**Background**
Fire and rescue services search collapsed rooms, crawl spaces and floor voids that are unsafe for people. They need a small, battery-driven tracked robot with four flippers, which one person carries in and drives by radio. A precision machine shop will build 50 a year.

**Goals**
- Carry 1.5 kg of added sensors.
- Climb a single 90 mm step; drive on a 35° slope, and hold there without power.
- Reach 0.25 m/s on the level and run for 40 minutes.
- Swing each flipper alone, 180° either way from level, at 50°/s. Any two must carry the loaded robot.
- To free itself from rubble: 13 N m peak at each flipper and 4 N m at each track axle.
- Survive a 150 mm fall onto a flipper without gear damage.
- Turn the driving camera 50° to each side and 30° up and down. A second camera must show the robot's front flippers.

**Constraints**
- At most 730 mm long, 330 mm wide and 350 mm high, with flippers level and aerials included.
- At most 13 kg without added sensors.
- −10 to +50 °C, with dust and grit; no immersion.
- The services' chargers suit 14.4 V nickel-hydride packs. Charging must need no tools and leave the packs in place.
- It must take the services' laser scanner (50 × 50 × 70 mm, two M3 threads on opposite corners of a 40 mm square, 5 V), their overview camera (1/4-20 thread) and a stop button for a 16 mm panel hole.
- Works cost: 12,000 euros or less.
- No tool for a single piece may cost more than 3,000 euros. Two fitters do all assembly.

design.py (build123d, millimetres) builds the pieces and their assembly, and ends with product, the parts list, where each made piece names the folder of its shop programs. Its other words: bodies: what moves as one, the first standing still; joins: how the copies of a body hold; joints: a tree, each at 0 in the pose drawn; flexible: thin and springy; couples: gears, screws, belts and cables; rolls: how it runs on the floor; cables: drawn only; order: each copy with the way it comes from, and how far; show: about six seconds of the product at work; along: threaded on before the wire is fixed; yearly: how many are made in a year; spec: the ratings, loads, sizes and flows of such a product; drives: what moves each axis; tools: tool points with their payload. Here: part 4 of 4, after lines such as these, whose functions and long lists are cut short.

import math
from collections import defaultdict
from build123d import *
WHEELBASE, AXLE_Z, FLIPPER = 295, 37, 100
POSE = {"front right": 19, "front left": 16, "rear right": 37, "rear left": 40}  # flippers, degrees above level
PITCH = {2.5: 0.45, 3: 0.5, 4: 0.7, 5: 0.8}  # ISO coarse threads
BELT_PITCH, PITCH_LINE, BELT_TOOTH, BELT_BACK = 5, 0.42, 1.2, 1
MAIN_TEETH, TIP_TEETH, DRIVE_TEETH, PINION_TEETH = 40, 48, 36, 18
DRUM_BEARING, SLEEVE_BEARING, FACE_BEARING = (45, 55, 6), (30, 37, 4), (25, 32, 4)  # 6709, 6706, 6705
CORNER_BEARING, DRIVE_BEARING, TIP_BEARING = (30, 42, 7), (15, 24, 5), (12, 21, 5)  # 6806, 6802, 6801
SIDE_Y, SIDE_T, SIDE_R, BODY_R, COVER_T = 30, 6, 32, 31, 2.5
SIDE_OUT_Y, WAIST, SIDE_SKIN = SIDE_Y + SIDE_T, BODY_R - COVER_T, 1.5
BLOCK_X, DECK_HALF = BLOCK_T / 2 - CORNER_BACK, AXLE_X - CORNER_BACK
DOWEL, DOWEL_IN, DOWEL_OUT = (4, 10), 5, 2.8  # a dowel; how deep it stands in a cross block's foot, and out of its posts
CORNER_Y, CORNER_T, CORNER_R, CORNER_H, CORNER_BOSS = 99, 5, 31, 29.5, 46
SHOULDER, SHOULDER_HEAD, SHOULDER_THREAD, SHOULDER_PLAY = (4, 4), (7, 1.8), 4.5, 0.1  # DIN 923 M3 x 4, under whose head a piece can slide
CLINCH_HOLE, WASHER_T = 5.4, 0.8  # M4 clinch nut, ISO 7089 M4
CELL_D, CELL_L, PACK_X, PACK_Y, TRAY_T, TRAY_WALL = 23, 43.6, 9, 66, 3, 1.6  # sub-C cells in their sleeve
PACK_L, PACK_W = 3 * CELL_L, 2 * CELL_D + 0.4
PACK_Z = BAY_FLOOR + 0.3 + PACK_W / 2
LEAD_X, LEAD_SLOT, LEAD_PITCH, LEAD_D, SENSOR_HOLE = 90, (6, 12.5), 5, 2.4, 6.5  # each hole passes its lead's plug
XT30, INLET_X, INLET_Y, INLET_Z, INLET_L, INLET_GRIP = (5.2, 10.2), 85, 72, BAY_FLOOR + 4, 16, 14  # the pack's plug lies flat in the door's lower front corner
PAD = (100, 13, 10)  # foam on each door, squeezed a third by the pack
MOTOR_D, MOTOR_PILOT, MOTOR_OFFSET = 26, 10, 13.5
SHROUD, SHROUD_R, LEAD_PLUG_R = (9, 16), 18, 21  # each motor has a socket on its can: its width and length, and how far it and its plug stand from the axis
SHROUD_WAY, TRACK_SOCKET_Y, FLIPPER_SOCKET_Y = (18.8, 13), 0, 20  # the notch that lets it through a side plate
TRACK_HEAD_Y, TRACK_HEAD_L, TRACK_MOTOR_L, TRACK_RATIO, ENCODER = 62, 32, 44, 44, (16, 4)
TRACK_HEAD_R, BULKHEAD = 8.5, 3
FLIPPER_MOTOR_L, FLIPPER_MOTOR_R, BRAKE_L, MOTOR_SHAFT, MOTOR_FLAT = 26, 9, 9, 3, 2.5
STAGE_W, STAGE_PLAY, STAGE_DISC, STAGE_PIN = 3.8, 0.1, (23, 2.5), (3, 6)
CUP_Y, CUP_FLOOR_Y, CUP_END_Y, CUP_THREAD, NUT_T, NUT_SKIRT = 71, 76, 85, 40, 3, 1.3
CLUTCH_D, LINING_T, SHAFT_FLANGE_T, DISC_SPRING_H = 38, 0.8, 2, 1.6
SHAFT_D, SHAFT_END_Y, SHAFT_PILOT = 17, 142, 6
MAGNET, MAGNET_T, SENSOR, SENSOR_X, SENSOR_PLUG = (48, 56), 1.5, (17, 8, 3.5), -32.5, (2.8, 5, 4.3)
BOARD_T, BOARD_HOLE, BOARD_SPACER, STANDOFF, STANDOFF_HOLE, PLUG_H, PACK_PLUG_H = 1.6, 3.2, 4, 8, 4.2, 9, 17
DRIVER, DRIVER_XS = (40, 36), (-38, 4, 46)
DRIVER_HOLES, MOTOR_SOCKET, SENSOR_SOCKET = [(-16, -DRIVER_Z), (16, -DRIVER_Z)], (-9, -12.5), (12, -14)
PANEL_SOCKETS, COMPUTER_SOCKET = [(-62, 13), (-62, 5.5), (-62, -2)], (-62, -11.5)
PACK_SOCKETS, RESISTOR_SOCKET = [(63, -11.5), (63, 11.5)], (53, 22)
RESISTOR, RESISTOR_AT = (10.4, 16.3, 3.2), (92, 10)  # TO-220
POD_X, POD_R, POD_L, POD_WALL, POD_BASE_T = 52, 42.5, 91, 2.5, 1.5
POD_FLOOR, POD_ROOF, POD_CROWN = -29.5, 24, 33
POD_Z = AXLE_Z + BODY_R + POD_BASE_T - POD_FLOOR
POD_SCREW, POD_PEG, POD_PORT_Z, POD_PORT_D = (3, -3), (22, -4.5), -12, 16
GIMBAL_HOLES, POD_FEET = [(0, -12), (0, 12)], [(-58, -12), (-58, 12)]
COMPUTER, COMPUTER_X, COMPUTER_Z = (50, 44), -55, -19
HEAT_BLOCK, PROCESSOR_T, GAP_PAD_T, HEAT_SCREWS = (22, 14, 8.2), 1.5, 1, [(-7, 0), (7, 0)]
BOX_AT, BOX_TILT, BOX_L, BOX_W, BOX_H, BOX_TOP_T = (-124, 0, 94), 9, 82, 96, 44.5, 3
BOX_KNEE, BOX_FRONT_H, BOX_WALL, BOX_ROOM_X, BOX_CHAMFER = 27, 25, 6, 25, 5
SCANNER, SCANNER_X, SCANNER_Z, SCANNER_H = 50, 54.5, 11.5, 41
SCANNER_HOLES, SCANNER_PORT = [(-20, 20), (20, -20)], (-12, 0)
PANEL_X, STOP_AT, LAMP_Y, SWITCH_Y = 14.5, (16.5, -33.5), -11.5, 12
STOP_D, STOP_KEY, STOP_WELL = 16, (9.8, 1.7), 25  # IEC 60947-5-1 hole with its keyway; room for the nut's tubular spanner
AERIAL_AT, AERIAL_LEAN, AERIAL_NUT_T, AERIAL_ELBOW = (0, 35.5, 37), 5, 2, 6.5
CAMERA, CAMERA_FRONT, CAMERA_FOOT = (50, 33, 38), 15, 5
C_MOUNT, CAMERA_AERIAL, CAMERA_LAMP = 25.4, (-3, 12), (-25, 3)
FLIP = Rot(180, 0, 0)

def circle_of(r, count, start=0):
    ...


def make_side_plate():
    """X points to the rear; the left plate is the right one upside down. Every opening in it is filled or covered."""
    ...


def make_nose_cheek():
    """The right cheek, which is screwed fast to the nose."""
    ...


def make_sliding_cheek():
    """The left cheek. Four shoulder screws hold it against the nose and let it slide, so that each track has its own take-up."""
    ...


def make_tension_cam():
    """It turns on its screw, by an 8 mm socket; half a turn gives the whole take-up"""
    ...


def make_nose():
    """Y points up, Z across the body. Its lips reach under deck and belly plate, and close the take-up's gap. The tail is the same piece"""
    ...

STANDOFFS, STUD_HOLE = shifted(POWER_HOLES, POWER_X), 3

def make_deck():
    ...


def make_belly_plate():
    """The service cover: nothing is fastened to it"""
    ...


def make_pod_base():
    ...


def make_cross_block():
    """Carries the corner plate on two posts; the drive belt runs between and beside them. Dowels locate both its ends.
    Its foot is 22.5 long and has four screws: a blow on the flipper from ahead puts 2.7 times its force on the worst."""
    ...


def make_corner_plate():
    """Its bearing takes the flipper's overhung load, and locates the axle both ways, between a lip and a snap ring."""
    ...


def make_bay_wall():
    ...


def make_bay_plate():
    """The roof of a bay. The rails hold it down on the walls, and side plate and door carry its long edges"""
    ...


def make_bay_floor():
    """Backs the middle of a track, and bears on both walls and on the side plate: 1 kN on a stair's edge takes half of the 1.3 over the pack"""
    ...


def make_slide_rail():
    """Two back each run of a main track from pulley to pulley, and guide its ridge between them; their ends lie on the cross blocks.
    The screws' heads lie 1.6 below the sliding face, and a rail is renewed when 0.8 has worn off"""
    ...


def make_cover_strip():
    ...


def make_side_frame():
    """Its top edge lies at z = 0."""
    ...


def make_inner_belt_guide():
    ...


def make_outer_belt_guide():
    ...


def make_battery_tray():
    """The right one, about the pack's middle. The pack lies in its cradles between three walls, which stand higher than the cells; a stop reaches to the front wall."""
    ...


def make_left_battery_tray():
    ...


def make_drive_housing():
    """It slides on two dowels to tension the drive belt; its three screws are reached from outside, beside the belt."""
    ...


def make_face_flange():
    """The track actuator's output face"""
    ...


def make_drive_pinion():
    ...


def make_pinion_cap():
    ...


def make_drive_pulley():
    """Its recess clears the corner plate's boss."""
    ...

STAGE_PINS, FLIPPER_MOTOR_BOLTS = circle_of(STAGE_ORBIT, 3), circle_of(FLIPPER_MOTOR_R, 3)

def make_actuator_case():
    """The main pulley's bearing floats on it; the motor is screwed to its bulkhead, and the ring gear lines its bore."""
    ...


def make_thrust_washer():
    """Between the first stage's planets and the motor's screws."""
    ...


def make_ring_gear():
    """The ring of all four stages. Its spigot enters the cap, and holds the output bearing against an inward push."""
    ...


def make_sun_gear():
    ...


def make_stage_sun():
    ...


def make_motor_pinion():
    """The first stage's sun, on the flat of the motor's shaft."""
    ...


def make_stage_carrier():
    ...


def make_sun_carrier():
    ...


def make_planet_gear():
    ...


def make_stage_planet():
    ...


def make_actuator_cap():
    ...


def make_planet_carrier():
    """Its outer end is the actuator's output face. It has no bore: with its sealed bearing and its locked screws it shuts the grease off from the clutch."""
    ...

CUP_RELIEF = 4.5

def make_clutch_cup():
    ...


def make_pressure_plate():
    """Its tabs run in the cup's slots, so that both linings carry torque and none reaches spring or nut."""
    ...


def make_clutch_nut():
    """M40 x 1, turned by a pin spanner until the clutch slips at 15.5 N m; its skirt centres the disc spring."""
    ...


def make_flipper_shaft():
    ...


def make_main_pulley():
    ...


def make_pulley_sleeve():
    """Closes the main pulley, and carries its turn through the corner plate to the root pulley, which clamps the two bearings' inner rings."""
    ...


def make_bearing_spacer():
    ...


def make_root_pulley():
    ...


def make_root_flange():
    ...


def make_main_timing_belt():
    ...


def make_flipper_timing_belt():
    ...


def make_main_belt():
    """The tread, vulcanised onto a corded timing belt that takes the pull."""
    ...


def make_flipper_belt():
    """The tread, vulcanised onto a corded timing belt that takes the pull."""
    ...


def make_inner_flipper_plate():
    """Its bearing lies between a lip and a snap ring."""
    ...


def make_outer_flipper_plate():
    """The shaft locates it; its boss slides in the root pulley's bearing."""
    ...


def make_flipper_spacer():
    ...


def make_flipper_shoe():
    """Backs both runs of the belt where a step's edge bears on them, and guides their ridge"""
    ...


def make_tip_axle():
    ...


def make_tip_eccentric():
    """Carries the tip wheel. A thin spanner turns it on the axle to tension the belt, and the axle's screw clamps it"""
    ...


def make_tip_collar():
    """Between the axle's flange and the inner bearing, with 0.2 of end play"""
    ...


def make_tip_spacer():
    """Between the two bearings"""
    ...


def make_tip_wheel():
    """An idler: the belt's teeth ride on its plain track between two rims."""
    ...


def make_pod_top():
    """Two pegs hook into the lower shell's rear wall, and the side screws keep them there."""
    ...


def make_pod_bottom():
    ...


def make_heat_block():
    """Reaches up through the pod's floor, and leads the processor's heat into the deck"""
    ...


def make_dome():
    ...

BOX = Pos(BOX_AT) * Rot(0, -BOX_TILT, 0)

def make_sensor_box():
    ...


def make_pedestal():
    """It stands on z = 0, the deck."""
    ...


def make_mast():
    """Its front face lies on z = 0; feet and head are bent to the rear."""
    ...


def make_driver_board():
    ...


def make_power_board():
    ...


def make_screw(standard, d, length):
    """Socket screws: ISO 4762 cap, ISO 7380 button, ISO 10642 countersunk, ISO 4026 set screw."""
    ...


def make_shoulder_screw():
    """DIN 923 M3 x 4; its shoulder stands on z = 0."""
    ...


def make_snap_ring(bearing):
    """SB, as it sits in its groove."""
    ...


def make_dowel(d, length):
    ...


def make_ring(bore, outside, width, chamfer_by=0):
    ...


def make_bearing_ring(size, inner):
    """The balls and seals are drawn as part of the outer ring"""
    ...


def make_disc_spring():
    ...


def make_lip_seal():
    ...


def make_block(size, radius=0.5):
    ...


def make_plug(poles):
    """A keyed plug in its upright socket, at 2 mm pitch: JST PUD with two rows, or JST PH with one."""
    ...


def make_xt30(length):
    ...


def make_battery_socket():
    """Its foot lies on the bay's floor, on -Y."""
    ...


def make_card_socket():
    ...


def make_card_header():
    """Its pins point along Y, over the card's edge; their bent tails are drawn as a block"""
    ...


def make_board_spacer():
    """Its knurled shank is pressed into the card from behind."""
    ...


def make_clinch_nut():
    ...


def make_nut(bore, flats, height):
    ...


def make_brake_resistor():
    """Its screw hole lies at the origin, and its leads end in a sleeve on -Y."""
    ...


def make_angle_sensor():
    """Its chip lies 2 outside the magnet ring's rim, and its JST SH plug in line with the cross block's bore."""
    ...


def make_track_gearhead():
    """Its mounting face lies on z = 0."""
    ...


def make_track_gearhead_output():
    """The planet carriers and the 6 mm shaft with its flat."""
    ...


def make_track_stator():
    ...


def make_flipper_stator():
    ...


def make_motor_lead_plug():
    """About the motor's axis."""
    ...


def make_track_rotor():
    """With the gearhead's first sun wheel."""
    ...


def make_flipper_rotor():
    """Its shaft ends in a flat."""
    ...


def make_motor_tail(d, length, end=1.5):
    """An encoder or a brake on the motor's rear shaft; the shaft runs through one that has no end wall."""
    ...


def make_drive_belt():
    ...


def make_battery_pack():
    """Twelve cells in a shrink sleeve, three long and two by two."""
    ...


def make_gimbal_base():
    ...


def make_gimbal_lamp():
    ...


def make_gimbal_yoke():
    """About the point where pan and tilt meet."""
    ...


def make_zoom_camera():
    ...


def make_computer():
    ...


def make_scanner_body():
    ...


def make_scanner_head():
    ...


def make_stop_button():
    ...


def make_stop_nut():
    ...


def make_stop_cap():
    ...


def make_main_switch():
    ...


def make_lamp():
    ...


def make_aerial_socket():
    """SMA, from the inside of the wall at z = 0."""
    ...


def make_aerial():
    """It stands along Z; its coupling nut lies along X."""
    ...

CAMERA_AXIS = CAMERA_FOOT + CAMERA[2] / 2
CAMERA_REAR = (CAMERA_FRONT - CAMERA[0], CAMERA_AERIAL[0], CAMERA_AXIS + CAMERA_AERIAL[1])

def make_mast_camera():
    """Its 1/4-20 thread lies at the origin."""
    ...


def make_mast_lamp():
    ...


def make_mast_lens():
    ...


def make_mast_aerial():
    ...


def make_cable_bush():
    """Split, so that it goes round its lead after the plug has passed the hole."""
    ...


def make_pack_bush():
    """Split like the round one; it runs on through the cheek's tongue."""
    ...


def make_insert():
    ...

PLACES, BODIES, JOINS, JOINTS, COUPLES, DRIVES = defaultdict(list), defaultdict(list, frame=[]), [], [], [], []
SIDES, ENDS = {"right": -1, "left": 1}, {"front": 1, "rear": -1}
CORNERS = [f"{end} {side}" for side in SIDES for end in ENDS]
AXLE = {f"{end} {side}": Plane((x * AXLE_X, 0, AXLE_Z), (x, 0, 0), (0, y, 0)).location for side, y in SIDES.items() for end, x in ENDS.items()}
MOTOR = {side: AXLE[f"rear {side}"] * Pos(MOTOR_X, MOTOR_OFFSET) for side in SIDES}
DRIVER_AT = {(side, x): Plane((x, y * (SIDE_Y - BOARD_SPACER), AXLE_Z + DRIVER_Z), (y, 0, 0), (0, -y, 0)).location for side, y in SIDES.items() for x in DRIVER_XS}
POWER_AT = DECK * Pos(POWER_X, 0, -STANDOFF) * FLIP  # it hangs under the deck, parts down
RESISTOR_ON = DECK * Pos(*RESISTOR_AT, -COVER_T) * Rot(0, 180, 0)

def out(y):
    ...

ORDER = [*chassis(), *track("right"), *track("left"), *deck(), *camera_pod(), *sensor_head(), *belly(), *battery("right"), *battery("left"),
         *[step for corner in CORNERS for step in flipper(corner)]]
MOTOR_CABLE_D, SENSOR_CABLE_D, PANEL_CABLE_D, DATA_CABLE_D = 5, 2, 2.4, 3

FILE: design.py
# Each way: the straight length at its start, its corners (along, across and above the axles), and the straight length at its end.
WAYS = {
    "right": {
        "rear motor": [16, (-52, 0, -6), (-83, -27, 2), (-108, -26, 5), 6],
        "track motor": [17, (-43, 21, 0), 9],
        "front motor": [18, (87, -2, -10), 12],
        "rear sensor": [8, (-63, -14, 10), (-79, -25, 25), (-98, -29, 21), (-105, -19, 5), 4],
        "encoder": [4, (-40, 9, -11), (-74, 24, -13)],
        "front sensor": [11, (89, -7, -25), (101, -2, 1), (102, -17, 3), 2],
        "pack upper": [3.5, (97, -14.5, -5), (81, -9, -7), 2.5],
        "pack lower": [3.5, (86, -16.5, -8.5), 13],
    },
    "left": {
        "rear motor": [27, (-72, 2, -1), (-75, 29, 0), (-107, 25, -6), 5],
        "track motor": [15, (-42, -2, -1), 12],
        "front motor": [16, (64, 0, -22), (100, 10, -12), 10],
        "rear sensor": [5, (-46, -3, -23), (-89, 25, -27), (-106, 27, -13), (-114, 6, -20), 21],
        "encoder": [4, (-17, -7, -20), (-60, -22, 7)],
        "front sensor": [8, (67, 6, -21), (85, 9, -26), (108, -7, -2), 3],
        "pack upper": [3.5, (98, 14.5, -3), (83, 8.5, -7), 3],
        "pack lower": [3, (85.5, 16.5, -7.5), 12.5],
    },
    "stop": [6, (-62, -8, 2), (-61, -7, 39), (-98, -21, 61), 3],
    "lamp": [10, (-62, -3, 7), (-56, -9, 50), (-113, -11, 67), 17],
    "switch": [12, (-62, 10, 9), (-65, 0, 43), (-94, -1, 61), 26],
    "computer": [16, (-65, 5, 7), (-60, 4, 25), 24],
    "scanner": [6, 13],
    "aerial": [6, (-101, 21, 66), (-86, 16, 62), 17],
    "resistor": [7, (81, -22, 4), (91, -17, 23), 3],
}


def cable(d, finish, *points):
    """Straight runs between the points, with bends of three diameters' radius."""
    points = [Vector(p) for p in points]
    ways = [(b - a).normalized() for a, b in zip(points, points[1:])]
    through = [(points[0], ways[0])]
    for corner, come, go in zip(points[1:], ways, ways[1:]):
        lead = 3.05 * d * math.tan(math.radians(come.get_angle(go)) / 2)
        through += [(corner - come * lead, come), (corner + go * lead, go)]
    through.append((points[-1], ways[-1]))
    return {"d": d, "finish": f"{finish} plastic", "through": [["frame", [round(v, 2) for v in p], [round(v, 4) for v in way]] for p, way in through]}


def point(frame, *xyz):
    return (frame * Pos(*xyz)).position


def plug_top(frame, socket, height=PLUG_H):
    return frame * Pos(*socket, BOARD_T + height)


def led(way, start, end):
    """The points of a way. Start and end are places whose Z is the cable's direction there; a way with no last length runs straight at its end."""
    ends = [point(end, 0, 0, way[-1])] if not isinstance(way[-1], tuple) else []
    corners = [Vector(corner) + Vector(0, 0, AXLE_Z) for corner in way if isinstance(corner, tuple)]
    return [start.position, point(start, 0, 0, way[0]), *corners, *ends, end.position]


def side_cables(side):
    s, ways, inward, plug = SIDES[side], WAYS[side], Rot(90 * SIDES[side], 0, 0), Pos(-LEAD_PLUG_R, 0) * Rot(0, -90, 0)
    rear, middle, front = (DRIVER_AT[side, x] for x in DRIVER_XS)
    encoder_y = TRACK_HEAD_Y - TRACK_HEAD_L - TRACK_MOTOR_L - BRAKE_L - ENCODER[1] / 2
    cables = [cable(MOTOR_CABLE_D, "black", *led(ways["track motor"], plug_top(middle, MOTOR_SOCKET), MOTOR[side] * out(TRACK_SOCKET_Y) * plug)),
              cable(SENSOR_CABLE_D, "grey", *led(ways["encoder"], plug_top(middle, SENSOR_SOCKET), MOTOR[side] * Pos(-ENCODER[0] / 2, 0, encoder_y)))]
    for end, board in (("front", front), ("rear", rear)):
        at = AXLE[f"{end} {side}"]
        stator, bush = at * out(FLIPPER_SOCKET_Y) * plug, at * Pos(BLOCK_X, 0, SIDE_Y - 2) * FLIP
        cables += [cable(MOTOR_CABLE_D, "black", *led(ways[f"{end} motor"], plug_top(board, MOTOR_SOCKET), stator)),
                   cable(SENSOR_CABLE_D, "grey", *led(ways[f"{end} sensor"], plug_top(board, SENSOR_SOCKET), bush)[:-1], point(at, BLOCK_X, 0, CORNER_Y - SENSOR_PLUG[2]))]
    for wire, up, colour in (("pack upper", 1, ("black", "red")[s > 0]), ("pack lower", -1, ("red", "black")[s > 0])):
        z, socket = AXLE_Z + up * LEAD_PITCH / 2, PACK_SOCKETS[s < 0]
        pin = plug_top(POWER_AT, (socket[0], socket[1] - s * up * LEAD_PITCH / 2), PACK_PLUG_H)
        bay = [*[(INLET_X - up * LEAD_PITCH / 2, s * y, AXLE_Z + INLET_Z) for y in (INLET_Y, INLET_Y - 5 + up)], (LEAD_X, s * (SIDE_OUT_Y + 5 + up), z)]
        cables.append(cable(LEAD_D, colour, *bay, *led(ways[wire], Pos(LEAD_X, s * (SIDE_Y - 2), z) * inward, pin)[1:]))
        # The pack's own lead runs along its face, in the door's opening.
        face, off = PACK_Y + PACK_W / 2, 3.5 + 1.5 * up
        own = [(0, off, INLET_Z), (8, off, INLET_Z), (20, off, PACK_Z - CELL_D / 2), (30 + 3 * up, off, PACK_Z - CELL_D / 2), (30 + 3 * up + 2 * off, -0.2, PACK_Z - CELL_D / 2)]
        cables.append(cable(LEAD_D, colour, *[(INLET_X - XT30[1] / 2 - back, s * (face + y), AXLE_Z + rise) for back, y, rise in own]))
    return cables


def head_cables():
    level, computer, rearward_z = POD_Z + POD_PORT_Z, POD_X + COMPUTER_X - COMPUTER[0] / 2, Rot(0, -90, 0)
    terminals = {"stop": ("yellow", *STOP_AT, BOX_H - 22), "lamp": ("green", PANEL_X, LAMP_Y, BOX_H - 8), "switch": ("orange", PANEL_X, SWITCH_Y, BOX_H - 17.1)}
    return [
        *[cable(PANEL_CABLE_D, colour, *led(WAYS[name], plug_top(POWER_AT, socket), BOX * Pos(*at) * FLIP)) for socket, (name, (colour, *at)) in zip(PANEL_SOCKETS, terminals.items())],
        cable(PANEL_CABLE_D, "white", *led(WAYS["resistor"], plug_top(POWER_AT, RESISTOR_SOCKET), RESISTOR_ON * Pos(0, -3 - RESISTOR[1], 2) * Rot(90, 0, 0))),
        cable(DATA_CABLE_D, "yellow", *led(WAYS["computer"], plug_top(POWER_AT, COMPUTER_SOCKET), Pos(computer, 4, level - 3) * rearward_z)),
        cable(DATA_CABLE_D, "black", *led(WAYS["scanner"], BOX * Pos(SCANNER_X + SCANNER_PORT[0], 0, SCANNER_Z) * FLIP, Pos(computer, -3, level + 1) * rearward_z)),
        cable(SENSOR_CABLE_D, "brown", *led(WAYS["aerial"], BOX * Pos(BOX_WALL + 6, *AERIAL_AT[1:]) * Rot(0, 90, 0), Pos(computer, 3, level + 3) * rearward_z)),
        *[cable(SENSOR_CABLE_D, colour, (computer + COMPUTER[0], y, POD_Z - 15), (POD_X - 24, y, POD_Z - 15)) for colour, y in (("red", -3), ("black", 0), ("grey", 3))],
    ]


def copies(name, piece):
    return [at * piece for at in PLACES[name]]


if __name__ == "__main__":
    assembly = Compound(children=[
        *copies("Side plate", make_side_plate()),  # Side plate
        *copies("Nose", make_nose()),  # Nose
        *copies("Deck", make_deck()),  # Deck
        *copies("Belly plate", make_belly_plate()),  # Belly plate
        *copies("Pod base", make_pod_base()),  # Pod base
        *copies("Cross block", make_cross_block()),  # Cross block
        *copies("Corner plate", make_corner_plate()),  # Corner plate
        *copies("Bay wall", make_bay_wall()),  # Bay wall
        *copies("Bay plate", make_bay_plate()),  # Bay plate
        *copies("Slide rail", make_slide_rail()),  # Slide rail
        *copies("Cover strip", make_cover_strip()),  # Cover strip
        *copies("Side frame", make_side_frame()),  # Side frame
        *copies("Inner belt guide", make_inner_belt_guide()),  # Inner belt guide
        *copies("Outer belt guide", make_outer_belt_guide()),  # Outer belt guide
        *copies("Battery tray", make_battery_tray()),  # Battery tray
        *copies("Drive housing", make_drive_housing()),  # Drive housing
        *copies("Face flange", make_face_flange()),  # Face flange
        *copies("Drive pinion", make_drive_pinion()),  # Drive pinion
        *copies("Pinion cap", make_pinion_cap()),  # Pinion cap
        *copies("Drive pulley", make_drive_pulley()),  # Drive pulley
        *copies("Actuator case", make_actuator_case()),  # Actuator case
        *copies("Ring gear", make_ring_gear()),  # Ring gear
        *copies("Sun gear", make_sun_gear()),  # Sun gear
        *copies("Planet gear", make_planet_gear()),  # Planet gear
        *copies("Actuator cap", make_actuator_cap()),  # Actuator cap
        *copies("Planet carrier", make_planet_carrier()),  # Planet carrier
        *copies("Clutch cup", make_clutch_cup()),  # Clutch cup
        *copies("Pressure plate", make_pressure_plate()),  # Pressure plate
        *copies("Clutch nut", make_clutch_nut()),  # Clutch nut
        *copies("Flipper shaft", make_flipper_shaft()),  # Flipper shaft
        *copies("Main pulley", make_main_pulley()),  # Main pulley
        *copies("Pulley sleeve", make_pulley_sleeve()),  # Pulley sleeve
        *copies("Bearing spacer", make_bearing_spacer()),  # Bearing spacer

        *copies("Root pulley", make_root_pulley()),  # Root pulley
        *copies("Root flange", make_root_flange()),  # Root flange
        *copies("Main belt", make_main_belt()),  # Main belt
        *copies("Flipper belt", make_flipper_belt()),  # Flipper belt
        *copies("Inner flipper plate", make_inner_flipper_plate()),  # Inner flipper plate
        *copies("Outer flipper plate", make_outer_flipper_plate()),  # Outer flipper plate
        *copies("Flipper spacer", make_flipper_spacer()),  # Flipper spacer
        *copies("Tip axle", make_tip_axle()),  # Tip axle
        *copies("Tip collar", make_tip_collar()),  # Tip collar
        *copies("Tip wheel", make_tip_wheel()),  # Tip wheel
        *copies("Pod top", make_pod_top()),  # Pod top
        *copies("Pod bottom", make_pod_bottom()),  # Pod bottom
        *copies("Dome", make_dome()),  # Dome
        *copies("Sensor box", make_sensor_box()),  # Sensor box
        *copies("Pedestal", make_pedestal()),  # Pedestal
        *copies("Mast", make_mast()),  # Mast
        *copies("Driver board", make_driver_board()),  # Driver board
        *copies("Power board", make_power_board()),  # Power board
        *copies("Nose cheek", make_nose_cheek()),  # Nose cheek
        *copies("Tension cam", make_tension_cam()),  # Tension cam
        *copies("Flipper shoe", make_flipper_shoe()),  # Flipper shoe
        *copies("Tip eccentric", make_tip_eccentric()),  # Tip eccentric
        *copies("Tip spacer", make_tip_spacer()),  # Tip spacer
        *copies("Heat block", make_heat_block()),  # Heat block
        *copies("Sliding cheek", make_sliding_cheek()),  # Sliding cheek
        *copies("Bay floor", make_bay_floor()),  # Bay floor
        *copies("Left battery tray", make_left_battery_tray()),  # Left battery tray
        *copies("Thrust washer", make_thrust_washer()),  # Thrust washer
        *copies("Motor pinion", make_motor_pinion()),  # Motor pinion
        *copies("Stage sun", make_stage_sun()),  # Stage sun
        *copies("Stage planet", make_stage_planet()),  # Stage planet
        *copies("Stage carrier", make_stage_carrier()),  # Stage carrier
        *copies("Sun carrier", make_sun_carrier()),  # Sun carrier
        *copies("Flipper stator", make_flipper_stator()),  # Flipper stator
        *copies("Flipper rotor", make_flipper_rotor()),  # Flipper rotor
        *copies("Flipper brake", make_motor_tail(MOTOR_D - 2, BRAKE_L)),  # Flipper brake
        *copies("Track gearhead", make_track_gearhead()),  # Track gearhead
        *copies("Track gearhead output", make_track_gearhead_output()),  # Track gearhead output
        *copies("Track stator", make_track_stator()),  # Track stator
        *copies("Track rotor", make_track_rotor()),  # Track rotor
        *copies("Track brake", make_motor_tail(MOTOR_D - 2, BRAKE_L, 0)),  # Track brake
        *copies("Track encoder", make_motor_tail(*ENCODER)),  # Track encoder
        *copies("Drum bearing inner ring", make_bearing_ring(DRUM_BEARING, True)),  # Drum bearing inner ring
        *copies("Drum bearing outer ring", make_bearing_ring(DRUM_BEARING, False)),  # Drum bearing outer ring
        *copies("Corner bearing inner ring", make_bearing_ring(CORNER_BEARING, True)),  # Corner bearing inner ring
        *copies("Corner bearing outer ring", make_bearing_ring(CORNER_BEARING, False)),  # Corner bearing outer ring
        *copies("Sleeve bearing inner ring", make_bearing_ring(SLEEVE_BEARING, True)),  # Sleeve bearing inner ring
        *copies("Sleeve bearing outer ring", make_bearing_ring(SLEEVE_BEARING, False)),  # Sleeve bearing outer ring
        *copies("Face bearing inner ring", make_bearing_ring(FACE_BEARING, True)),  # Face bearing inner ring
        *copies("Face bearing outer ring", make_bearing_ring(FACE_BEARING, False)),  # Face bearing outer ring
        *copies("Drive bearing inner ring", make_bearing_ring(DRIVE_BEARING, True)),  # Drive bearing inner ring
        *copies("Drive bearing outer ring", make_bearing_ring(DRIVE_BEARING, False)),  # Drive bearing outer ring
        *copies("Tip bearing inner ring", make_bearing_ring(TIP_BEARING, True)),  # Tip bearing inner ring
        *copies("Tip bearing outer ring", make_bearing_ring(TIP_BEARING, False)),  # Tip bearing outer ring
        *copies("Corner snap ring", make_snap_ring(CORNER_BEARING)),  # Corner snap ring
        *copies("Sleeve snap ring", make_snap_ring(SLEEVE_BEARING)),  # Sleeve snap ring
        *copies("Friction washer", make_ring(SHAFT_D + 0.2, CLUTCH_D, LINING_T)),  # Friction washer
        *copies("Magnet ring", make_ring(MAGNET[0] + 0.1, MAGNET[1] - 0.1, MAGNET_T)),  # Magnet ring
        *copies("Angle sensor", make_angle_sensor()),  # Angle sensor
        *copies("Battery plug", make_xt30(7 + INLET_GRIP)),  # Battery plug
        *copies("Battery socket", make_battery_socket()),  # Battery socket
        *copies("Battery pad", make_block(PAD)),  # Battery pad
        *copies("Gap pad", make_block((HEAT_BLOCK[1], HEAT_BLOCK[1], GAP_PAD_T))),  # Gap pad
        *copies("Card socket", make_card_socket()),  # Card socket
        *copies("Card header", make_card_header()),  # Card header
        *copies("Motor plug", make_plug(14)),  # Motor plug
        *copies("Motor lead plug", make_motor_lead_plug()),  # Motor lead plug
        *copies("Sensor plug", make_plug(4)),  # Sensor plug
        *copies("Panel plug", make_plug(2)),  # Panel plug
        *copies("Pack plug", make_xt30(PACK_PLUG_H)),  # Pack plug
        *copies("Brake resistor", make_brake_resistor()),  # Brake resistor
        *copies("Stop nut", make_stop_nut()),  # Stop nut
        *copies("Board spacer", make_board_spacer()),  # Board spacer
        *copies("Standoff", make_ring(3, STANDOFF_HOLE, STANDOFF)),  # Standoff
        *copies("Stud", make_ring(0, STUD_HOLE, 10)),  # Stud
        *copies("Clinch nut", make_clinch_nut()),  # Clinch nut
        *copies("Nut M3", make_nut(3, 5.5, 2.4)),  # Nut M3
        *copies("Washer M4", make_ring(4.3, 9, WASHER_T)),  # Washer M4
        *copies("Dowel", make_dowel(*DOWEL)),  # Dowel
        *copies("Insert M3x6", make_insert()),  # Insert M3x6
        *copies("Case dowel", make_dowel(2.5, 16)),  # Case dowel
        *copies("Planet pin", make_dowel(4, 14)),  # Planet pin
        *copies("Stage pin", make_dowel(*STAGE_PIN)),  # Stage pin
        *copies("Drive pin", make_dowel(3, 8)),  # Drive pin
        *copies("Frame dowel", make_dowel(3, 8)),  # Frame dowel
        *copies("Tapping screw", make_screw("TAPPING", 2.2, 9.5)),  # Tapping screw
        *copies("Short tapping screw", make_screw("TAPPING", 2.2, 6.5)),  # Short tapping screw
        *copies("Camera screw", make_screw("ISO7380", 6.35, 11.1)),  # Camera screw
        *copies("Shoulder screw", make_shoulder_screw()),  # Shoulder screw
        *copies("Disc spring", make_disc_spring()),  # Disc spring
        *copies("Cable bush", make_cable_bush()),  # Cable bush
        *copies("Pack bush", make_pack_bush()),  # Pack bush
        *copies("Lip seal", make_lip_seal()),  # Lip seal
        *copies("Drive belt", make_drive_belt()),  # Drive belt
        *copies("Main timing belt", make_main_timing_belt()),  # Main timing belt
        *copies("Flipper timing belt", make_flipper_timing_belt()),  # Flipper timing belt
        *copies("Gimbal base", make_gimbal_base()),  # Gimbal base
        *copies("Gimbal lamp", make_gimbal_lamp()),  # Gimbal lamp
        *copies("Gimbal yoke", make_gimbal_yoke()),  # Gimbal yoke
        *copies("Zoom camera", make_zoom_camera()),  # Zoom camera
        *copies("Computer", make_computer()),  # Computer
        *copies("Aerial socket", make_aerial_socket()),  # Aerial socket
        *copies("Aerial nut", make_nut(6.35, 8, AERIAL_NUT_T)),  # Aerial nut
        *copies("Aerial", make_aerial()),  # Aerial
        *copies("Stop button", make_stop_button()),  # Stop button
        *copies("Stop cap", make_stop_cap()),  # Stop cap
        *copies("Lamp", make_lamp()),  # Lamp
        *copies("Main switch", make_main_switch()),  # Main switch
        *copies("Scanner body", make_scanner_body()),  # Scanner body
        *copies("Scanner head", make_scanner_head()),  # Scanner head
        *copies("Mast camera", make_mast_camera()),  # Mast camera
        *copies("Mast lens", make_mast_lens()),  # Mast lens
        *copies("Mast aerial", make_mast_aerial()),  # Mast aerial
        *copies("Mast lamp", make_mast_lamp()),  # Mast lamp
        *copies("Battery pack", make_battery_pack()),  # Battery pack
        *copies("Button screw M3x6", make_screw("ISO7380", 3, 6)),  # Button screw M3x6
        *copies("Button screw M3x8", make_screw("ISO7380", 3, 8)),  # Button screw M3x8
        *copies("Button screw M3x10", make_screw("ISO7380", 3, 10)),  # Button screw M3x10
        *copies("Button screw M3x14", make_screw("ISO7380", 3, 14)),  # Button screw M3x14
        *copies("Button screw M3x20", make_screw("ISO7380", 3, 20)),  # Button screw M3x20
        *copies("Button screw M3x30", make_screw("ISO7380", 3, 30)),  # Button screw M3x30
        *copies("Button screw M4x8", make_screw("ISO7380", 4, 8)),  # Button screw M4x8
        *copies("Button screw M4x12", make_screw("ISO7380", 4, 12)),  # Button screw M4x12
        *copies("Button screw M5x10", make_screw("ISO7380", 5, 10)),  # Button screw M5x10
        *copies("Cap screw M2.5x8", make_screw("ISO4762", 2.5, 8)),  # Cap screw M2.5x8
        *copies("Cap screw M3x5", make_screw("ISO4762", 3, 5)),  # Cap screw M3x5
        *copies("Cap screw M3x8", make_screw("ISO4762", 3, 8)),  # Cap screw M3x8
        *copies("Cap screw M3x10", make_screw("ISO4762", 3, 10)),  # Cap screw M3x10
        *copies("Cap screw M3x12", make_screw("ISO4762", 3, 12)),  # Cap screw M3x12
        *copies("Cap screw M3x14", make_screw("ISO4762", 3, 14)),  # Cap screw M3x14
        *copies("Cap screw M3x25", make_screw("ISO4762", 3, 25)),  # Cap screw M3x25
        *copies("Cap screw M4x10", make_screw("ISO4762", 4, 10)),  # Cap screw M4x10
        *copies("Cap screw M4x16", make_screw("ISO4762", 4, 16)),  # Cap screw M4x16
        *copies("Cap screw M4x20", make_screw("ISO4762", 4, 20)),  # Cap screw M4x20
        *copies("Countersunk screw M3x6", make_screw("ISO10642", 3, 6)),  # Countersunk screw M3x6
        *copies("Countersunk screw M3x8", make_screw("ISO10642", 3, 8)),  # Countersunk screw M3x8
        *copies("Countersunk screw M3x10", make_screw("ISO10642", 3, 10)),  # Countersunk screw M3x10
        *copies("Countersunk screw M3x12", make_screw("ISO10642", 3, 12)),  # Countersunk screw M3x12
        *copies("Set screw M3x4", make_screw("ISO4026", 3, 4)),  # Set screw M3x4
    ])


AL, HARD_AL, SHEET, POM = "aluminium 6061-T6", "aluminium 7075-T6", "aluminium 5052-H32", "acetal (POM)"
STEEL, GEAR_STEEL, STAINLESS = "alloy steel 42CrMo4", "case-hardening steel 16MnCr5", "stainless steel 304"
BLUE, BRIGHT, BLACK = "#16307c anodised aluminium", "aluminium", "black anodised aluminium"
FLIPPER_MOTOR = "brushless motor 26 x 26 mm, 12 V 15 W, 20 mN m, with a flat on its shaft, Hall sensors, 30 mN m power-off brake and 14-pole socket"
TRACK_MOTOR = "planetary gear motor 26 mm 44:1, brushless 12 V 40 W, with Hall sensors, 30 mN m power-off brake, 14-pole socket and encoder"
GIMBAL, LASER = "pan-tilt unit with zoom camera, motors, lamp and brass M3 inserts, 5 V 3 W", "laser scanner 240 degrees, 5 V 2.5 W, USB"
PACK, STOP = "NiMH battery pack 14.4 V 4200 mAh, 12 sub-C cells, with thermal fuse and leads", "emergency stop button 16 mm, normally closed, 24 V 3 A"
OVERVIEW = "wireless camera with lens, aerial and its own cell"
STANDARDS = {"Cap": "ISO4762", "Button": "ISO7380", "Countersunk": "ISO10642", "Set": "ISO4026"}


def made(name, material, finish, *threads):
    return {"folder": name.lower().replace(" ", "_"), "material": material, "finish": finish, **({"threads": list(threads)} if threads else {})}


def bought(name, material, finish, grams, *threads):
    return {"bought": name, "material": material, "finish": finish, "grams": grams, **({"threads": list(threads)} if threads else {})}


def thread(d, pitch, start, end, male=False):
    return {"male": male, "d": d, "pitch": pitch, "from": list(start), "to": list(end)}


def tapped_holes(d, points, z0, z1):
    return [thread(d, PITCH[d], (x, y, z0), (x, y, z1)) for x, y in points]


product = {
    "name": "Tracked search robot with four flippers",
    "yearly": 50,
    "pieces": {
        "Side plate": made("Side plate", AL, BLUE),
        "Nose": made("Nose", AL, BRIGHT),
        "Deck": made("Deck", SHEET, BRIGHT),
        "Belly plate": made("Belly plate", SHEET, BRIGHT),
        "Pod base": made("Pod base", SHEET, BRIGHT),
        "Cross block": made("Cross block", AL, BLUE),
        "Corner plate": made("Corner plate", AL, BLUE),
        "Bay wall": made("Bay wall", AL, BRIGHT),
        "Bay plate": made("Bay plate", SHEET, BLACK),
        "Slide rail": made("Slide rail", POM, "black plastic"),
        "Cover strip": made("Cover strip", AL, BRIGHT),
        "Side frame": made("Side frame", AL, BRIGHT),
        "Inner belt guide": made("Inner belt guide", POM, "black plastic"),
        "Outer belt guide": made("Outer belt guide", POM, "black plastic"),
        "Battery tray": made("Battery tray", "PA12", "black plastic"),
        "Drive housing": made("Drive housing", AL, BLUE),
        "Face flange": made("Face flange", HARD_AL, BLUE),
        "Drive pinion": made("Drive pinion", AL, BLUE),
        "Pinion cap": made("Pinion cap", AL, BLUE),
        "Drive pulley": made("Drive pulley", AL, BLUE),
        "Actuator case": made("Actuator case", AL, BRIGHT),
        "Ring gear": made("Ring gear", STEEL, "blackened steel"),
        "Sun gear": made("Sun gear", GEAR_STEEL, "steel"),
        "Planet gear": made("Planet gear", GEAR_STEEL, "steel"),
        "Actuator cap": made("Actuator cap", AL, BRIGHT),
        "Planet carrier": made("Planet carrier", STEEL, "blackened steel"),
        "Clutch cup": made("Clutch cup", HARD_AL, BRIGHT, thread(CUP_THREAD, 1, (0, 0, CUP_END_Y - CUP_Y), (0, 0, CUP_FLOOR_Y - CUP_Y + CUP_RELIEF))),
        "Pressure plate": made("Pressure plate", STAINLESS, "stainless steel"),
        "Clutch nut": made("Clutch nut", HARD_AL, BLACK, thread(CUP_THREAD, 1, (0, 0, -NUT_SKIRT), (0, 0, NUT_T), True)),
        "Flipper shaft": made("Flipper shaft", HARD_AL, BRIGHT),
        "Main pulley": made("Main pulley", AL, BLUE),
        "Pulley sleeve": made("Pulley sleeve", HARD_AL, BLUE),
        "Bearing spacer": made("Bearing spacer", AL, BRIGHT),
        "Root pulley": made("Root pulley", AL, BLUE),
        "Root flange": made("Root flange", AL, BRIGHT),
        "Main belt": made("Main belt", "rubber NR", "black rubber"),
        "Flipper belt": made("Flipper belt", "rubber NR", "black rubber"),
        "Inner flipper plate": made("Inner flipper plate", AL, BLUE),
        "Outer flipper plate": made("Outer flipper plate", AL, BRIGHT),
        "Flipper spacer": made("Flipper spacer", AL, BRIGHT),
        "Tip axle": made("Tip axle", "brass C360", "brass"),
        "Tip collar": made("Tip collar", AL, BLACK),
        "Tip wheel": made("Tip wheel", POM, "black plastic"),
        "Pod top": made("Pod top", "PA12", "white paint"),
        "Pod bottom": made("Pod bottom", "PA12", "white paint"),
        "Dome": made("Dome", "PC", "clear"),
        "Sensor box": made("Sensor box", AL, BRIGHT),
        "Pedestal": made("Pedestal", "PA12", "dark grey plastic"),
        "Mast": made("Mast", SHEET, BRIGHT),
        "Driver board": made("Driver board", "FR4", "green plastic"),
        "Power board": made("Power board", "FR4", "green plastic"),
        "Nose cheek": made("Nose cheek", AL, BLUE),
        "Tension cam": made("Tension cam", "brass C360", "brass"),
        "Flipper shoe": made("Flipper shoe", POM, "black plastic"),
        "Tip eccentric": made("Tip eccentric", HARD_AL, BLACK),
        "Tip spacer": made("Tip spacer", AL, BLACK),
        "Heat block": made("Heat block", AL, BRIGHT),
        "Sliding cheek": made("Sliding cheek", AL, BLUE),
        "Bay floor": made("Bay floor", AL, BLACK),
        "Left battery tray": made("Left battery tray", "PA12", "black plastic"),
        "Thrust washer": made("Thrust washer", "spring steel", "steel"),
        "Motor pinion": made("Motor pinion", GEAR_STEEL, "steel"),
        "Stage sun": made("Stage sun", GEAR_STEEL, "steel"),
        "Stage planet": made("Stage planet", GEAR_STEEL, "steel"),
        "Stage carrier": made("Stage carrier", STEEL, "blackened steel"),
        "Sun carrier": made("Sun carrier", STEEL, "blackened steel"),
        "Flipper stator": bought(FLIPPER_MOTOR, "steel", "black paint", 47, *tapped_holes(3, FLIPPER_MOTOR_BOLTS, 0, -4)),
        "Flipper rotor": bought(FLIPPER_MOTOR, "steel", "steel", 18),
        "Flipper brake": bought(FLIPPER_MOTOR, "steel", "blackened steel", 20),
        "Track gearhead": bought(TRACK_MOTOR, "steel", "steel", 52, *tapped_holes(2.5, circle_of(TRACK_HEAD_R, 3, 30), 0, -6.5)),
        "Track gearhead output": bought(TRACK_MOTOR, "steel", "steel", 40),
        "Track stator": bought(TRACK_MOTOR, "steel", "black paint", 90),
        "Track rotor": bought(TRACK_MOTOR, "steel", "steel", 36),
        "Track brake": bought(TRACK_MOTOR, "steel", "blackened steel", 20),
        "Track encoder": bought(TRACK_MOTOR, "ABS", "black plastic", 3),
        **{f"{kind} bearing {ring} ring": bought(name, "steel", "steel", grams * share)
           for kind, name, grams in (("Drum", "ball bearing 6709-2RS 45x55x6", 25), ("Corner", "ball bearing 6806-2RS 30x42x7", 24),
                                     ("Sleeve", "ball bearing 6706-2RS 30x37x4", 8), ("Face", "ball bearing 6705-2RS 25x32x4", 7))
           for ring, share in (("inner", 0.4), ("outer", 0.6))},
        **{f"{kind} bearing {ring} ring": {"bought": name} for kind, name in (("Drive", "BEARING 6802"), ("Tip", "BEARING 6801")) for ring in ("inner", "outer")},
        "Friction washer": bought("friction washer 17x38x0.8, organic clutch lining, dry friction 0.35", "phenolic laminate", "brown plastic", 1.3),
        "Corner snap ring": {**bought("snap ring SB 42, circlip for a 42 mm bore", "spring steel", "blackened steel", 3.3), "flexible": True},
        "Sleeve snap ring": {**bought("snap ring SB 37, circlip for a 37 mm bore", "spring steel", "blackened steel", 2.9), "flexible": True},
        "Disc spring": bought("disc spring DIN 2093 B 35.5x18.3x1.25, free height 2.25", "spring steel", "blackened steel", 7),
        "Lip seal": bought("shaft seal 17x23x3 NBR", "rubber NBR", "black rubber", 1.2),
        "Magnet ring": bought("magnet ring 48x56x1.5, N42, epoxy-coated, magnetised across its diameter", "magnet NdFeB", "dark grey plastic", 7),
        "Angle sensor": bought("three-axis Hall angle sensor module, off-axis, 5 V, with JST SH plug", "ABS", "black plastic", 1),
        "Drive belt": bought("timing belt T5-260, 9 wide, steel cords", "TPU", "black rubber", 5),
        "Main timing belt": bought("timing belt T5-790, 50 wide, aramid cords, K5 guide ridge", "rubber CR", "black rubber", 90),
        "Flipper timing belt": bought("timing belt T5-420, 25 wide, aramid cords, K5 guide ridge", "rubber CR", "black rubber", 26),
        "Battery pack": bought(PACK, "steel", "#5d8a34 plastic", 800),
        "Battery plug": bought("keyed plug XT30 with grip, 2 poles, 15 A", "PA6", "red plastic", 2),
        "Battery socket": bought("keyed socket XT30 with ears, 2 poles, 15 A", "PA6", "black plastic", 3),
        "Battery pad": bought("self-adhesive soft foam pad 100x13x10", "foam", "black foam", 1),
        "Gap pad": bought("thermal gap pad 14x14x1, 3 W/mK", "silicone", "grey rubber", 0.5),
        "Card socket": bought("socket strip 2 x 5 poles, 2.54 mm, 3 A a pole", "PA6", "black plastic", 0.8),
        "Card header": bought("angled pin header 2 x 5 poles, 2.54 mm, 3 A a pole", "PA6", "black plastic", 0.7),
        "Motor plug": bought("connector JST PUD 14 poles, 3 A a pole", "PA6", "white plastic", 2),
        "Motor lead plug": bought("keyed cable plug 14 poles, 2 mm, 3 A a pole", "PA6", "white plastic", 1),
        "Sensor plug": bought("connector JST PH 4 poles, 2 A", "PA6", "white plastic", 0.6),
        "Panel plug": bought("connector JST PH 2 poles, 2 A", "PA6", "white plastic", 0.4),
        "Pack plug": bought("connector XT30, 2 poles, 15 A", "PA6", "yellow plastic", 2),
        "Brake resistor": bought("power resistor 12 ohm 30 W, TO-220, insulated back", "ceramic", "black plastic", 2),
        "Gimbal base": bought(GIMBAL, "ABS", "light grey plastic", 25, *tapped_holes(3, GIMBAL_HOLES, POD_FLOOR + POD_WALL, POD_FLOOR + POD_WALL + 4.5)),
        "Gimbal lamp": bought(GIMBAL, "PC", "#7be04a plastic", 0.1),
        "Gimbal yoke": bought(GIMBAL, "ABS", "black plastic", 22),
        "Zoom camera": bought(GIMBAL, "ABS", "black plastic", 48),
        "Computer": bought("single-board computer with wireless LAN, 5 V 4 W, serial port at 3V3 levels", "FR4", "green plastic", 35),
        "Scanner body": bought(LASER, "PC", "#b4b7b9 plastic", 120, *tapped_holes(3, SCANNER_HOLES, 0, 6)),
        "Scanner head": bought(LASER, "PC", "black plastic", 40),
        "Stop button": bought(STOP, "PA6", "black plastic", 10, thread(STOP_D, 1, (0, 0, 0), (0, 0, -10), True)),
        "Stop cap": bought(STOP, "PA6", "#e0301c plastic", 2),
        "Stop nut": bought("slotted ring nut M16x1", "PA6", "black plastic", 0.5, thread(STOP_D, 1, (0, 0, 0), (0, 0, 3))),
        "Main switch": {"bought": "SWITCH rocker", "finish": "black plastic"},
        "Lamp": {"bought": "LED 5", "finish": "#7be04a plastic"},
        "Aerial socket": bought("SMA bulkhead socket", "brass", "brass", 3, thread(6.35, 0.706, (0, 0, 0), (0, 0, BOX_WALL + 6), True)),
        "Aerial nut": bought("SMA panel nut 1/4-36", "brass", "brass", 0.4, thread(6.35, 0.706, (0, 0, 0), (0, 0, AERIAL_NUT_T))),
        "Aerial": bought("rod aerial 2.4 GHz with angled SMA plug", "ABS", "white plastic", 12, thread(6.35, 0.706, (AERIAL_ELBOW, 0, 0), (AERIAL_ELBOW - 4, 0, 0))),
        "Mast camera": bought(OVERVIEW, "aluminium", "#1e1f21 paint", 90, thread(6.35, 1.27, (0, 0, 0), (0, 0, 8)),
                              thread(C_MOUNT, 0.794, (CAMERA_FRONT, 0, CAMERA_AXIS), (CAMERA_FRONT - 5, 0, CAMERA_AXIS)),
                              thread(4, PITCH[4], CAMERA_REAR, Vector(CAMERA_REAR) + Vector(6, 0, 0))),
        "Mast lens": bought(OVERVIEW, "aluminium", "black paint", 45, thread(C_MOUNT, 0.794, (0, 0, 0), (0, 0, -4), True)),
        "Mast aerial": bought(OVERVIEW, "ABS", "black plastic", 4, thread(4, PITCH[4], (0, 0, 0), (0, 0, -5), True)),
        "Mast lamp": bought(OVERVIEW, "PC", "#3fbf5a plastic", 0.1),
        "Camera screw": bought("button head screw 1/4-20 x 7/16", "steel", "blackened steel", 4, thread(6.35, 1.27, (0, 0, 0), (0, 0, -11.1), True)),
        "Shoulder screw": bought("shoulder screw DIN 923 M3x4", "steel", "blackened steel", 1.1, thread(3, PITCH[3], (0, 0, 0), (0, 0, -SHOULDER_THREAD), True)),
        "Board spacer": bought("broaching standoff M3x4 with knurled shank, for circuit boards", "stainless steel 303", "stainless steel", 0.6, thread(3, PITCH[3], (0, 0, -BOARD_SPACER), (0, 0, 1.5))),
        "Standoff": {"bought": "STANDOFF M3x8"},
        "Stud": {"bought": "STUD M3x10"},
        "Clinch nut": {"bought": "CLINCH M4"},
        "Nut M3": {"bought": "ISO4032 M3"},
        "Washer M4": {"bought": "ISO7089 M4"},
        "Dowel": bought("hardened dowel pin ISO 8734, 4 m6 x 10", "bearing steel 100Cr6", "steel", 1),
        "Insert M3x6": {"bought": "INSERT M3x6"},
        "Case dowel": {"bought": "ISO2338 2.5x16"},
        "Planet pin": bought("hardened dowel pin ISO 8734, 4 m6 x 14", "bearing steel 100Cr6", "steel", 1.4),
        "Stage pin": bought("hardened dowel pin ISO 8734, 3 m6 x 6", "bearing steel 100Cr6", "steel", 0.33),
        "Drive pin": {"bought": "ISO2338 3x8"},
        "Frame dowel": {"bought": "ISO2338 3x8"},
        "Tapping screw": {"bought": "TAPPING 2.2x9.5"},
        "Short tapping screw": {"bought": "TAPPING 2.2x6.5"},
        "Cable bush": bought("split cable bush for a 2 mm lead, 6.5 mm hole", "rubber EPDM", "black rubber", 0.3),
        "Pack bush": bought("split oval cable bush for two 2.4 mm wires, 6 x 12.5 mm hole", "rubber EPDM", "black rubber", 0.5),
        **{name: {"bought": f"{STANDARDS[kind]} {name.split()[-1]}", "finish": "stainless steel" if kind == "Countersunk" else "blackened steel"}
           for name in PLACES if (kind := name.split()[0]) in STANDARDS},
    },
    "bodies": dict(BODIES),
    "joins": JOINS,
    "joints": JOINTS,
    "couples": COUPLES,
    "drives": DRIVES,
    "rolls": {"along": [1, 0, 0], "wheels": []},
    "tools": [{"on": "Deck-1", "at": [0, 0, POD_Z], "payload_kg": 1.5}],  # it has no tool: this is the allowance for sensors on the deck
    "cables": [*side_cables("right"), *side_cables("left"), *head_cables()],
    "order": ORDER,
    "show": [
        {"move": {"front right flipper": 30, "front left flipper": 33, "camera pan": 45, "camera tilt": 20}, "seconds": 1.2},
        {"move": {"roll": MAIN_TEETH * BELT_PITCH, "right track": 360, "left track": 360, "camera pan": -45}, "seconds": 1.5},
        {"move": {f"{corner} flipper": 170 - POSE[corner] for corner in CORNERS}, "seconds": 2},
        {"move": {**{f"{corner} flipper": 5 - POSE[corner] for corner in CORNERS}, "camera pan": 0, "camera tilt": -20}, "seconds": 2.5},
    ],
    "spec": {"grams": 10400, "volts": 14.4, "run_hours": 0.67,
             "loads": [{"joint": drive["joint"], "newton_metres": drive["peak"]} for drive in DRIVES if not drive["joint"].startswith("camera")]},
}
